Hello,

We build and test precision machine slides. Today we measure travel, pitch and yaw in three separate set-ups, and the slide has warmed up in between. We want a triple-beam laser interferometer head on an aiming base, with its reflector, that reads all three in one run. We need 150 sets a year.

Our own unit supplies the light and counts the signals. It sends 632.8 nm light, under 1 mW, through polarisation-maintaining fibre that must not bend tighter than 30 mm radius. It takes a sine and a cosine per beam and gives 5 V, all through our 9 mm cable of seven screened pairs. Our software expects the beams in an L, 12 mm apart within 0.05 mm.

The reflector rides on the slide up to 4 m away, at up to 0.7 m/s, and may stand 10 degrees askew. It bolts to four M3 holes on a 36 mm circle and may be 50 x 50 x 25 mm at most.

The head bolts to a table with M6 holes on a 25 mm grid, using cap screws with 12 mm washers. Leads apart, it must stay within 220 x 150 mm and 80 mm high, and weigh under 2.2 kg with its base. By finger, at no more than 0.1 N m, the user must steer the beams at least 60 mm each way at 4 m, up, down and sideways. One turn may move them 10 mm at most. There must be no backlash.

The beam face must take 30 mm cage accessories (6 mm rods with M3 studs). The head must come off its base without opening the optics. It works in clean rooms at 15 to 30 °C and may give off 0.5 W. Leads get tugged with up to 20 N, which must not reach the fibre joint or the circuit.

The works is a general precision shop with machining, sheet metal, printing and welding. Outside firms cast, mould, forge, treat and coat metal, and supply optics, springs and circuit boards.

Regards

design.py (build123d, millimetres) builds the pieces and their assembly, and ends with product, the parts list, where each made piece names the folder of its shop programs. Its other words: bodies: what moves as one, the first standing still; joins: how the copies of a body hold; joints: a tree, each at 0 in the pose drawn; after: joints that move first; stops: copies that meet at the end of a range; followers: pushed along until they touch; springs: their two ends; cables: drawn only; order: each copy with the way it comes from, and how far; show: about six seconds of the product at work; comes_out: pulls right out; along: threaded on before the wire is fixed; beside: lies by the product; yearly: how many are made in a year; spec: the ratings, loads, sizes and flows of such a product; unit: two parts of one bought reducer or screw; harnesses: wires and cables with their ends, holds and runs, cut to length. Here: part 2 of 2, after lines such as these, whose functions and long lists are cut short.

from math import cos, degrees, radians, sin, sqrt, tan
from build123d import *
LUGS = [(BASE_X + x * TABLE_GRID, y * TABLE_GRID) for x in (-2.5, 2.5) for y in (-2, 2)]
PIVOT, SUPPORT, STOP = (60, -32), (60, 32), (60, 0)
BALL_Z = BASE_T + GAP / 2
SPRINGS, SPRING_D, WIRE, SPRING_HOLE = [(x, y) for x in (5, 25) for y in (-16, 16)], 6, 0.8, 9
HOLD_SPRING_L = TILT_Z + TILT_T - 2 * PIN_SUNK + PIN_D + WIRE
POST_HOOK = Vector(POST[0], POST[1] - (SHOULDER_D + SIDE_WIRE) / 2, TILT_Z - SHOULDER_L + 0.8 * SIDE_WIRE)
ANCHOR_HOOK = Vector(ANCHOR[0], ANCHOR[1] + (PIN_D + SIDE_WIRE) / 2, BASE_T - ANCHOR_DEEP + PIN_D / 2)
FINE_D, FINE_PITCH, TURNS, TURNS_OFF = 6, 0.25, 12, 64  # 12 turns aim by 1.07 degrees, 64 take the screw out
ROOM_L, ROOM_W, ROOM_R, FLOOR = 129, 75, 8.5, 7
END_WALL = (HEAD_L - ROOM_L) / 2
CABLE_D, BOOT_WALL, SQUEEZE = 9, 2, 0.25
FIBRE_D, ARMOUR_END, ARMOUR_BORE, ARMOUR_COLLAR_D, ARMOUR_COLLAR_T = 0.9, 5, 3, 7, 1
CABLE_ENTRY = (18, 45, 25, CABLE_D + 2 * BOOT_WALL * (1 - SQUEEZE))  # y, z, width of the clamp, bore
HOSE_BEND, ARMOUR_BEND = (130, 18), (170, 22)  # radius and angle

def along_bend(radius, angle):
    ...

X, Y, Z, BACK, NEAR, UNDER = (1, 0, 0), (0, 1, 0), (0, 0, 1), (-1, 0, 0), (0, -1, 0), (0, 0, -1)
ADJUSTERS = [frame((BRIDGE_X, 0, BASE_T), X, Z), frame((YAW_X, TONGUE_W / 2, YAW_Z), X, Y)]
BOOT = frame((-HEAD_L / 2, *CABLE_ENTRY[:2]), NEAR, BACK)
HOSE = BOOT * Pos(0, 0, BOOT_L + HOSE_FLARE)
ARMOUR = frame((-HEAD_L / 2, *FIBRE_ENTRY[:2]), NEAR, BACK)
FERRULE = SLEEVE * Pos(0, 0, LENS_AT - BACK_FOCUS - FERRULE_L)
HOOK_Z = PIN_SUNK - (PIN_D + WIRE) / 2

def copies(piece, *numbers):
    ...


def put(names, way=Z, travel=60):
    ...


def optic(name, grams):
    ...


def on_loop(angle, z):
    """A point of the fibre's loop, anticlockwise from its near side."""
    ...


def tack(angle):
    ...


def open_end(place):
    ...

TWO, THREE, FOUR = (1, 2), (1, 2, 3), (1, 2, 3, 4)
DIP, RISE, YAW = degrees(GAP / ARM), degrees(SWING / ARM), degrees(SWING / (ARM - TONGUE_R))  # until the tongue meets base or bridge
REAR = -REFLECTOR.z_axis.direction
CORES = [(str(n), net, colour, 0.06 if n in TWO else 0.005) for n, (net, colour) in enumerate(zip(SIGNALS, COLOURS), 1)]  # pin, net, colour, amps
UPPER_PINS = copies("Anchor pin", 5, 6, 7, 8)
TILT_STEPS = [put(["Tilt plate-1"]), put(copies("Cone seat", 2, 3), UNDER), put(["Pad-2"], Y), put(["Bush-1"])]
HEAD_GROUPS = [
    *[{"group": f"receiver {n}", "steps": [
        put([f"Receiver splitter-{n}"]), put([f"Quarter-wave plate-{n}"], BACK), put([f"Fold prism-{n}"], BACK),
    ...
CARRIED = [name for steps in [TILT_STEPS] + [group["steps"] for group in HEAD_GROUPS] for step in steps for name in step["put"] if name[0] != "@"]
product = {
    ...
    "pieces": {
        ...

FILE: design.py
        "Arm wave plate": optic("zero-order quartz quarter-wave plate 25 x 25 x 2, axis at 45 degrees to the edge, coated for 633 nm", 3.3),
        "Reference mirror": optic("dielectric plane mirror 25 x 25 x 4, 633 nm", 5.5),
        "Receiver splitter": optic("non-polarising beam splitter cube 4, 50:50, s and p in phase to 5 degrees, coated for 633 nm", 0.16),
        "Half-wave plate": optic("zero-order quartz half-wave plate 4 x 4 x 1, axis at 22.5 degrees to the edge, 633 nm", 0.04),
        "Quarter-wave plate": optic("zero-order quartz quarter-wave plate 4 x 4 x 1, axis at 45 degrees to the edge, 633 nm", 0.04),
        "Fold prism": optic("right-angle prism 4 x 4", 0.08),
        "Polarising prism": optic("polarising lateral displacement prism 4 x 4, offset 5", 0.3),
        "Window": optic("window 8 x 2, parallel to 5 arcsec, coated for 633 nm", 0.25),
        "Cube corner": optic("cube corner prism 10 x 7.5, silvered", 0.9),
    },
    "bodies": {
        "base": ["Base plate-1"],
        "balls": copies("Pivot ball", *TWO),  # the head pivots on one ball and the other slides
        "head": CARRIED + UPPER_PINS + copies("Head screw", *THREE) + copies("Shoulder screw", *TWO),
        "pitch knob": ["Fine screw-1", "Tip ball-1", "Knob-1"],
        "yaw knob": ["Fine screw-2", "Tip ball-2", "Knob-2"],
    },
    "joins": [
        *[[name, "Base plate-1", "press"] for name in copies("Lug seat", *FOUR)],
        *[[f"Knob-{n}", f"Fine screw-{n}", "press"] for n in TWO],
        ["Cable clamp-1", "Boot-1", "clamp"], ["Fibre clamp-1", "Fibre armour-1", "clamp"],  # each against its bed in the housing
        *[[name, on, "glue"] for on, names in {
            "Base plate-1": ["Cone seat-1", "Pad-1", "Pad-3", *copies("Anchor pin", *FOUR, 9)],
            "Tilt plate-1": ["Cone seat-2", "Cone seat-3", "Pad-2", "Bush-1", *UPPER_PINS, *copies("Shoulder screw", *TWO)],  # the screws with threadlocker
            "Bridge-1": ["Bush-2"], "Fine screw-1": ["Tip ball-1"], "Fine screw-2": ["Tip ball-2"],
            "Housing-1": ["Aperture disc-1", "Cable clamp-1", "Fibre clamp-1"],  # the clamps with the silicone that seals their slits
            "Aperture disc-1": copies("Window", *THREE), "Boot-1": ["Braided sleeve-1"],
            "Collimator sleeve-1": ["Lens-1", "Ferrule-1"], **{f"Wedge ring-{n}": [f"Wedge prism-{n}"] for n in TWO},
            "Carrier-1": ["Entry rhomboid-1", "Sideways splitter-1", *copies("Polarising cube half", *TWO), "Arm wave plate-1"],
            "Upward splitter-1": ["Entry rhomboid-1", "Sideways splitter-1"],
            "Arm wave plate-2": ["Polarising cube half-2", "Reference mirror-1"],
            "Receiver block-1": copies("Receiver splitter", *THREE),
            **{f"Half-wave plate-{n}": [f"Receiver splitter-{n}", f"Polarising prism-{n}"] for n in THREE},
            **{f"Quarter-wave plate-{n}": [f"Receiver splitter-{n}", f"Fold prism-{n}"] for n in THREE},
            **{f"Fold prism-{n}": [f"Polarising prism-{n + 3}"] for n in THREE},
            "Reflector body-1": copies("Cube corner", *THREE)}.items() for name in names],
    ],
    "joints": [
        {"name": "yaw", "type": "hinge", "on": "base", "moves": "balls", "at": [*PIVOT, BALL_Z], "axis": Z, "range": [-YAW, YAW]},
        {"name": "pitch", "type": "hinge", "on": "balls", "moves": "head", "at": [*PIVOT, BALL_Z], "axis": Y, "range": [-DIP, RISE]},
        *[{"name": f"{name} screw", "type": "screw", "on": on, "moves": f"{name} knob", "at": at.position, "axis": at.z_axis.direction,
           "pitch": FINE_PITCH, "range": [-360 * TURNS, 360 * TURNS_OFF], "comes_out": True}
          for name, on, at in zip(("pitch", "yaw"), ("head", "base"), ADJUSTERS)],
    ],
    "stops": [
        *[{"joint": f"{name} screw", "at": -360 * TURNS, "between": [f"Fine screw-{n}", f"Bush-{n}"]} for n, name in ((1, "pitch"), (2, "yaw"))],
        {"joint": "pitch", "at": -DIP, "between": ["Tilt plate-1", "Base plate-1"]},
        *[{"joint": name, "at": at, "between": ["Tilt plate-1", "Bridge-1"]} for name, at in (("pitch", RISE), ("yaw", -YAW), ("yaw", YAW))],
    ],
    "followers": [{"joint": "pitch", "between": ["Tip ball-1", "Pad-1"], "toward": -1},
                  {"joint": "yaw", "between": ["Pad-2", "Tip ball-2"], "toward": -1}],
    "springs": [
        *[{"copy": f"Hold spring-{n}", "from": ["base", [*at, HOOK_Z]], "to": ["head", [*at, HOOK_Z + HOLD_SPRING_L]]} for n, at in zip(FOUR, SPRINGS)],
        {"copy": "Side spring-1", "from": ["head", POST_HOOK], "to": ["base", ANCHOR_HOOK]},
    ],
    "harnesses": [
        # The laser unit gives the current-limited 5 V, earths the screens and reads each pair's difference at high impedance
        # Sleeve and boot are shrunk on the cable, and the armour comes on its fibre, before they are laid in
        {"name": "Signal cable", "after": "@sleeve",
         "ends": {"board": {"board": "Board-1", "ref": "J1", "fitted_in_place": True},
                  "strip": {"by": "strip", "body": "head", "at": [8 - ROOM_L / 2, *CABLE_ENTRY[:2]], "along": X},
                  "unit": open_end(HOSE * along_bend(*HOSE_BEND))},
         "holds": {"boot": {"by": "Boot-1", "at": (BOOT * Pos(0, 0, -END_WALL / 2)).position, "along": X}},
         "runs": [["unit", 90, "boot", 15, "strip"], ["strip", 55, "board"]],
         "cables": [{"kind": "7x2x0.08 pair-screened cable", "d": CABLE_D, "from": "unit", "to": "strip",
                     "cores": [[net, n, n, colour, amps] for n, net, colour, amps in CORES]}],
         "wires": [[net, f"strip.{n}", f"board.{n}", f"0.08 mm2 {colour}", amps] for n, net, colour, amps in CORES]},
        {"name": "Fibre", "after": "Fibre armour-1",
         "ends": {"ferrule": {"on": "Ferrule-1", "by": "lead", "at": FERRULE.position, "out": BACK},
                  "laser": open_end(ARMOUR * along_bend(*ARMOUR_BEND))},
         "holds": {"armour": {"by": "Fibre armour-1", "at": (ARMOUR * Pos(0, 0, -END_WALL / 2)).position, "along": X}, "tack": tack(60)},
         "runs": [["laser", 72.3, (ARMOUR * along_bend(ARMOUR_BEND[0], 10)).position, "armour",
                   75.6, on_loop(0, 34), "tack", 175.0, on_loop(120, 32), on_loop(180, 32), on_loop(240, 34), on_loop(300, 38), "ferrule"]],
         "cables": [{"kind": "fibre", "d": FIBRE_D, "from": "laser", "to": "ferrule"}]},
    ],
    "order": [
        put(["Base plate-1"]), put(copies("Lug seat", *FOUR) + ["Cone seat-1", "Pad-1", "Pad-3"]), put(copies("Pivot ball", *TWO)),
        # The springs' eyes are closed: each spring goes in first, and its eyes are drawn out to take the pins and the post
        put(["Side spring-1"]), put(["Anchor pin-9"]),
        {"group": "tilt", "steps": TILT_STEPS}, put(["@tilt"]), put(["Shoulder screw-1"], UNDER),
        put(copies("Hold spring", *FOUR)), put(UPPER_PINS), put(copies("Anchor pin", *FOUR), UNDER),
        put(["Bridge-1"]), put(copies("Bridge screw", *TWO), UNDER), put(["Bush-2"], Y), put(["Shoulder screw-2"], UNDER),
        *HEAD_GROUPS, put(["@head"], Z, 80), put(copies("Head screw", *THREE)),
        *[step for n, way, back in ((1, Z, UNDER), (2, Y, NEAR)) for step in (
            {"group": f"adjuster {n}", "steps": [put([f"Fine screw-{n}"]), put([f"Knob-{n}"], way), put([f"Tip ball-{n}"], back)]},
            put([f"@adjuster {n}"], way))],
        put(["Reflector body-1"]), put(copies("Cube corner", *THREE), REAR), put(["Reflector cover-1"], REAR), put(copies("Cover screw", *FOUR), REAR),
    ],
    "beside": ["Reflector body-1"],
    "show": [{"move": {screw: 360 * turns}, "seconds": seconds} for screw in ("pitch screw", "yaw screw")
             for turns, seconds in ((-TURNS, 0.8), (TURNS - 1, 1.6), (0, 0.8))],
    "spec": {
        "mates": [["Base plate-1", "table holes M6", [*LUGS[0], 0], UNDER], ["Housing-1", "holes 30"], ["Reflector body-1", "PCD 36"]],
        "work": [{"drive": f"{name} screw", "by": "finger", "out": name, "travel": 2} for name in ("pitch", "yaw")],
        "volts": 5, "watts": 0.3, "range_c": [15, 30], "grams": 1800,
    },
}
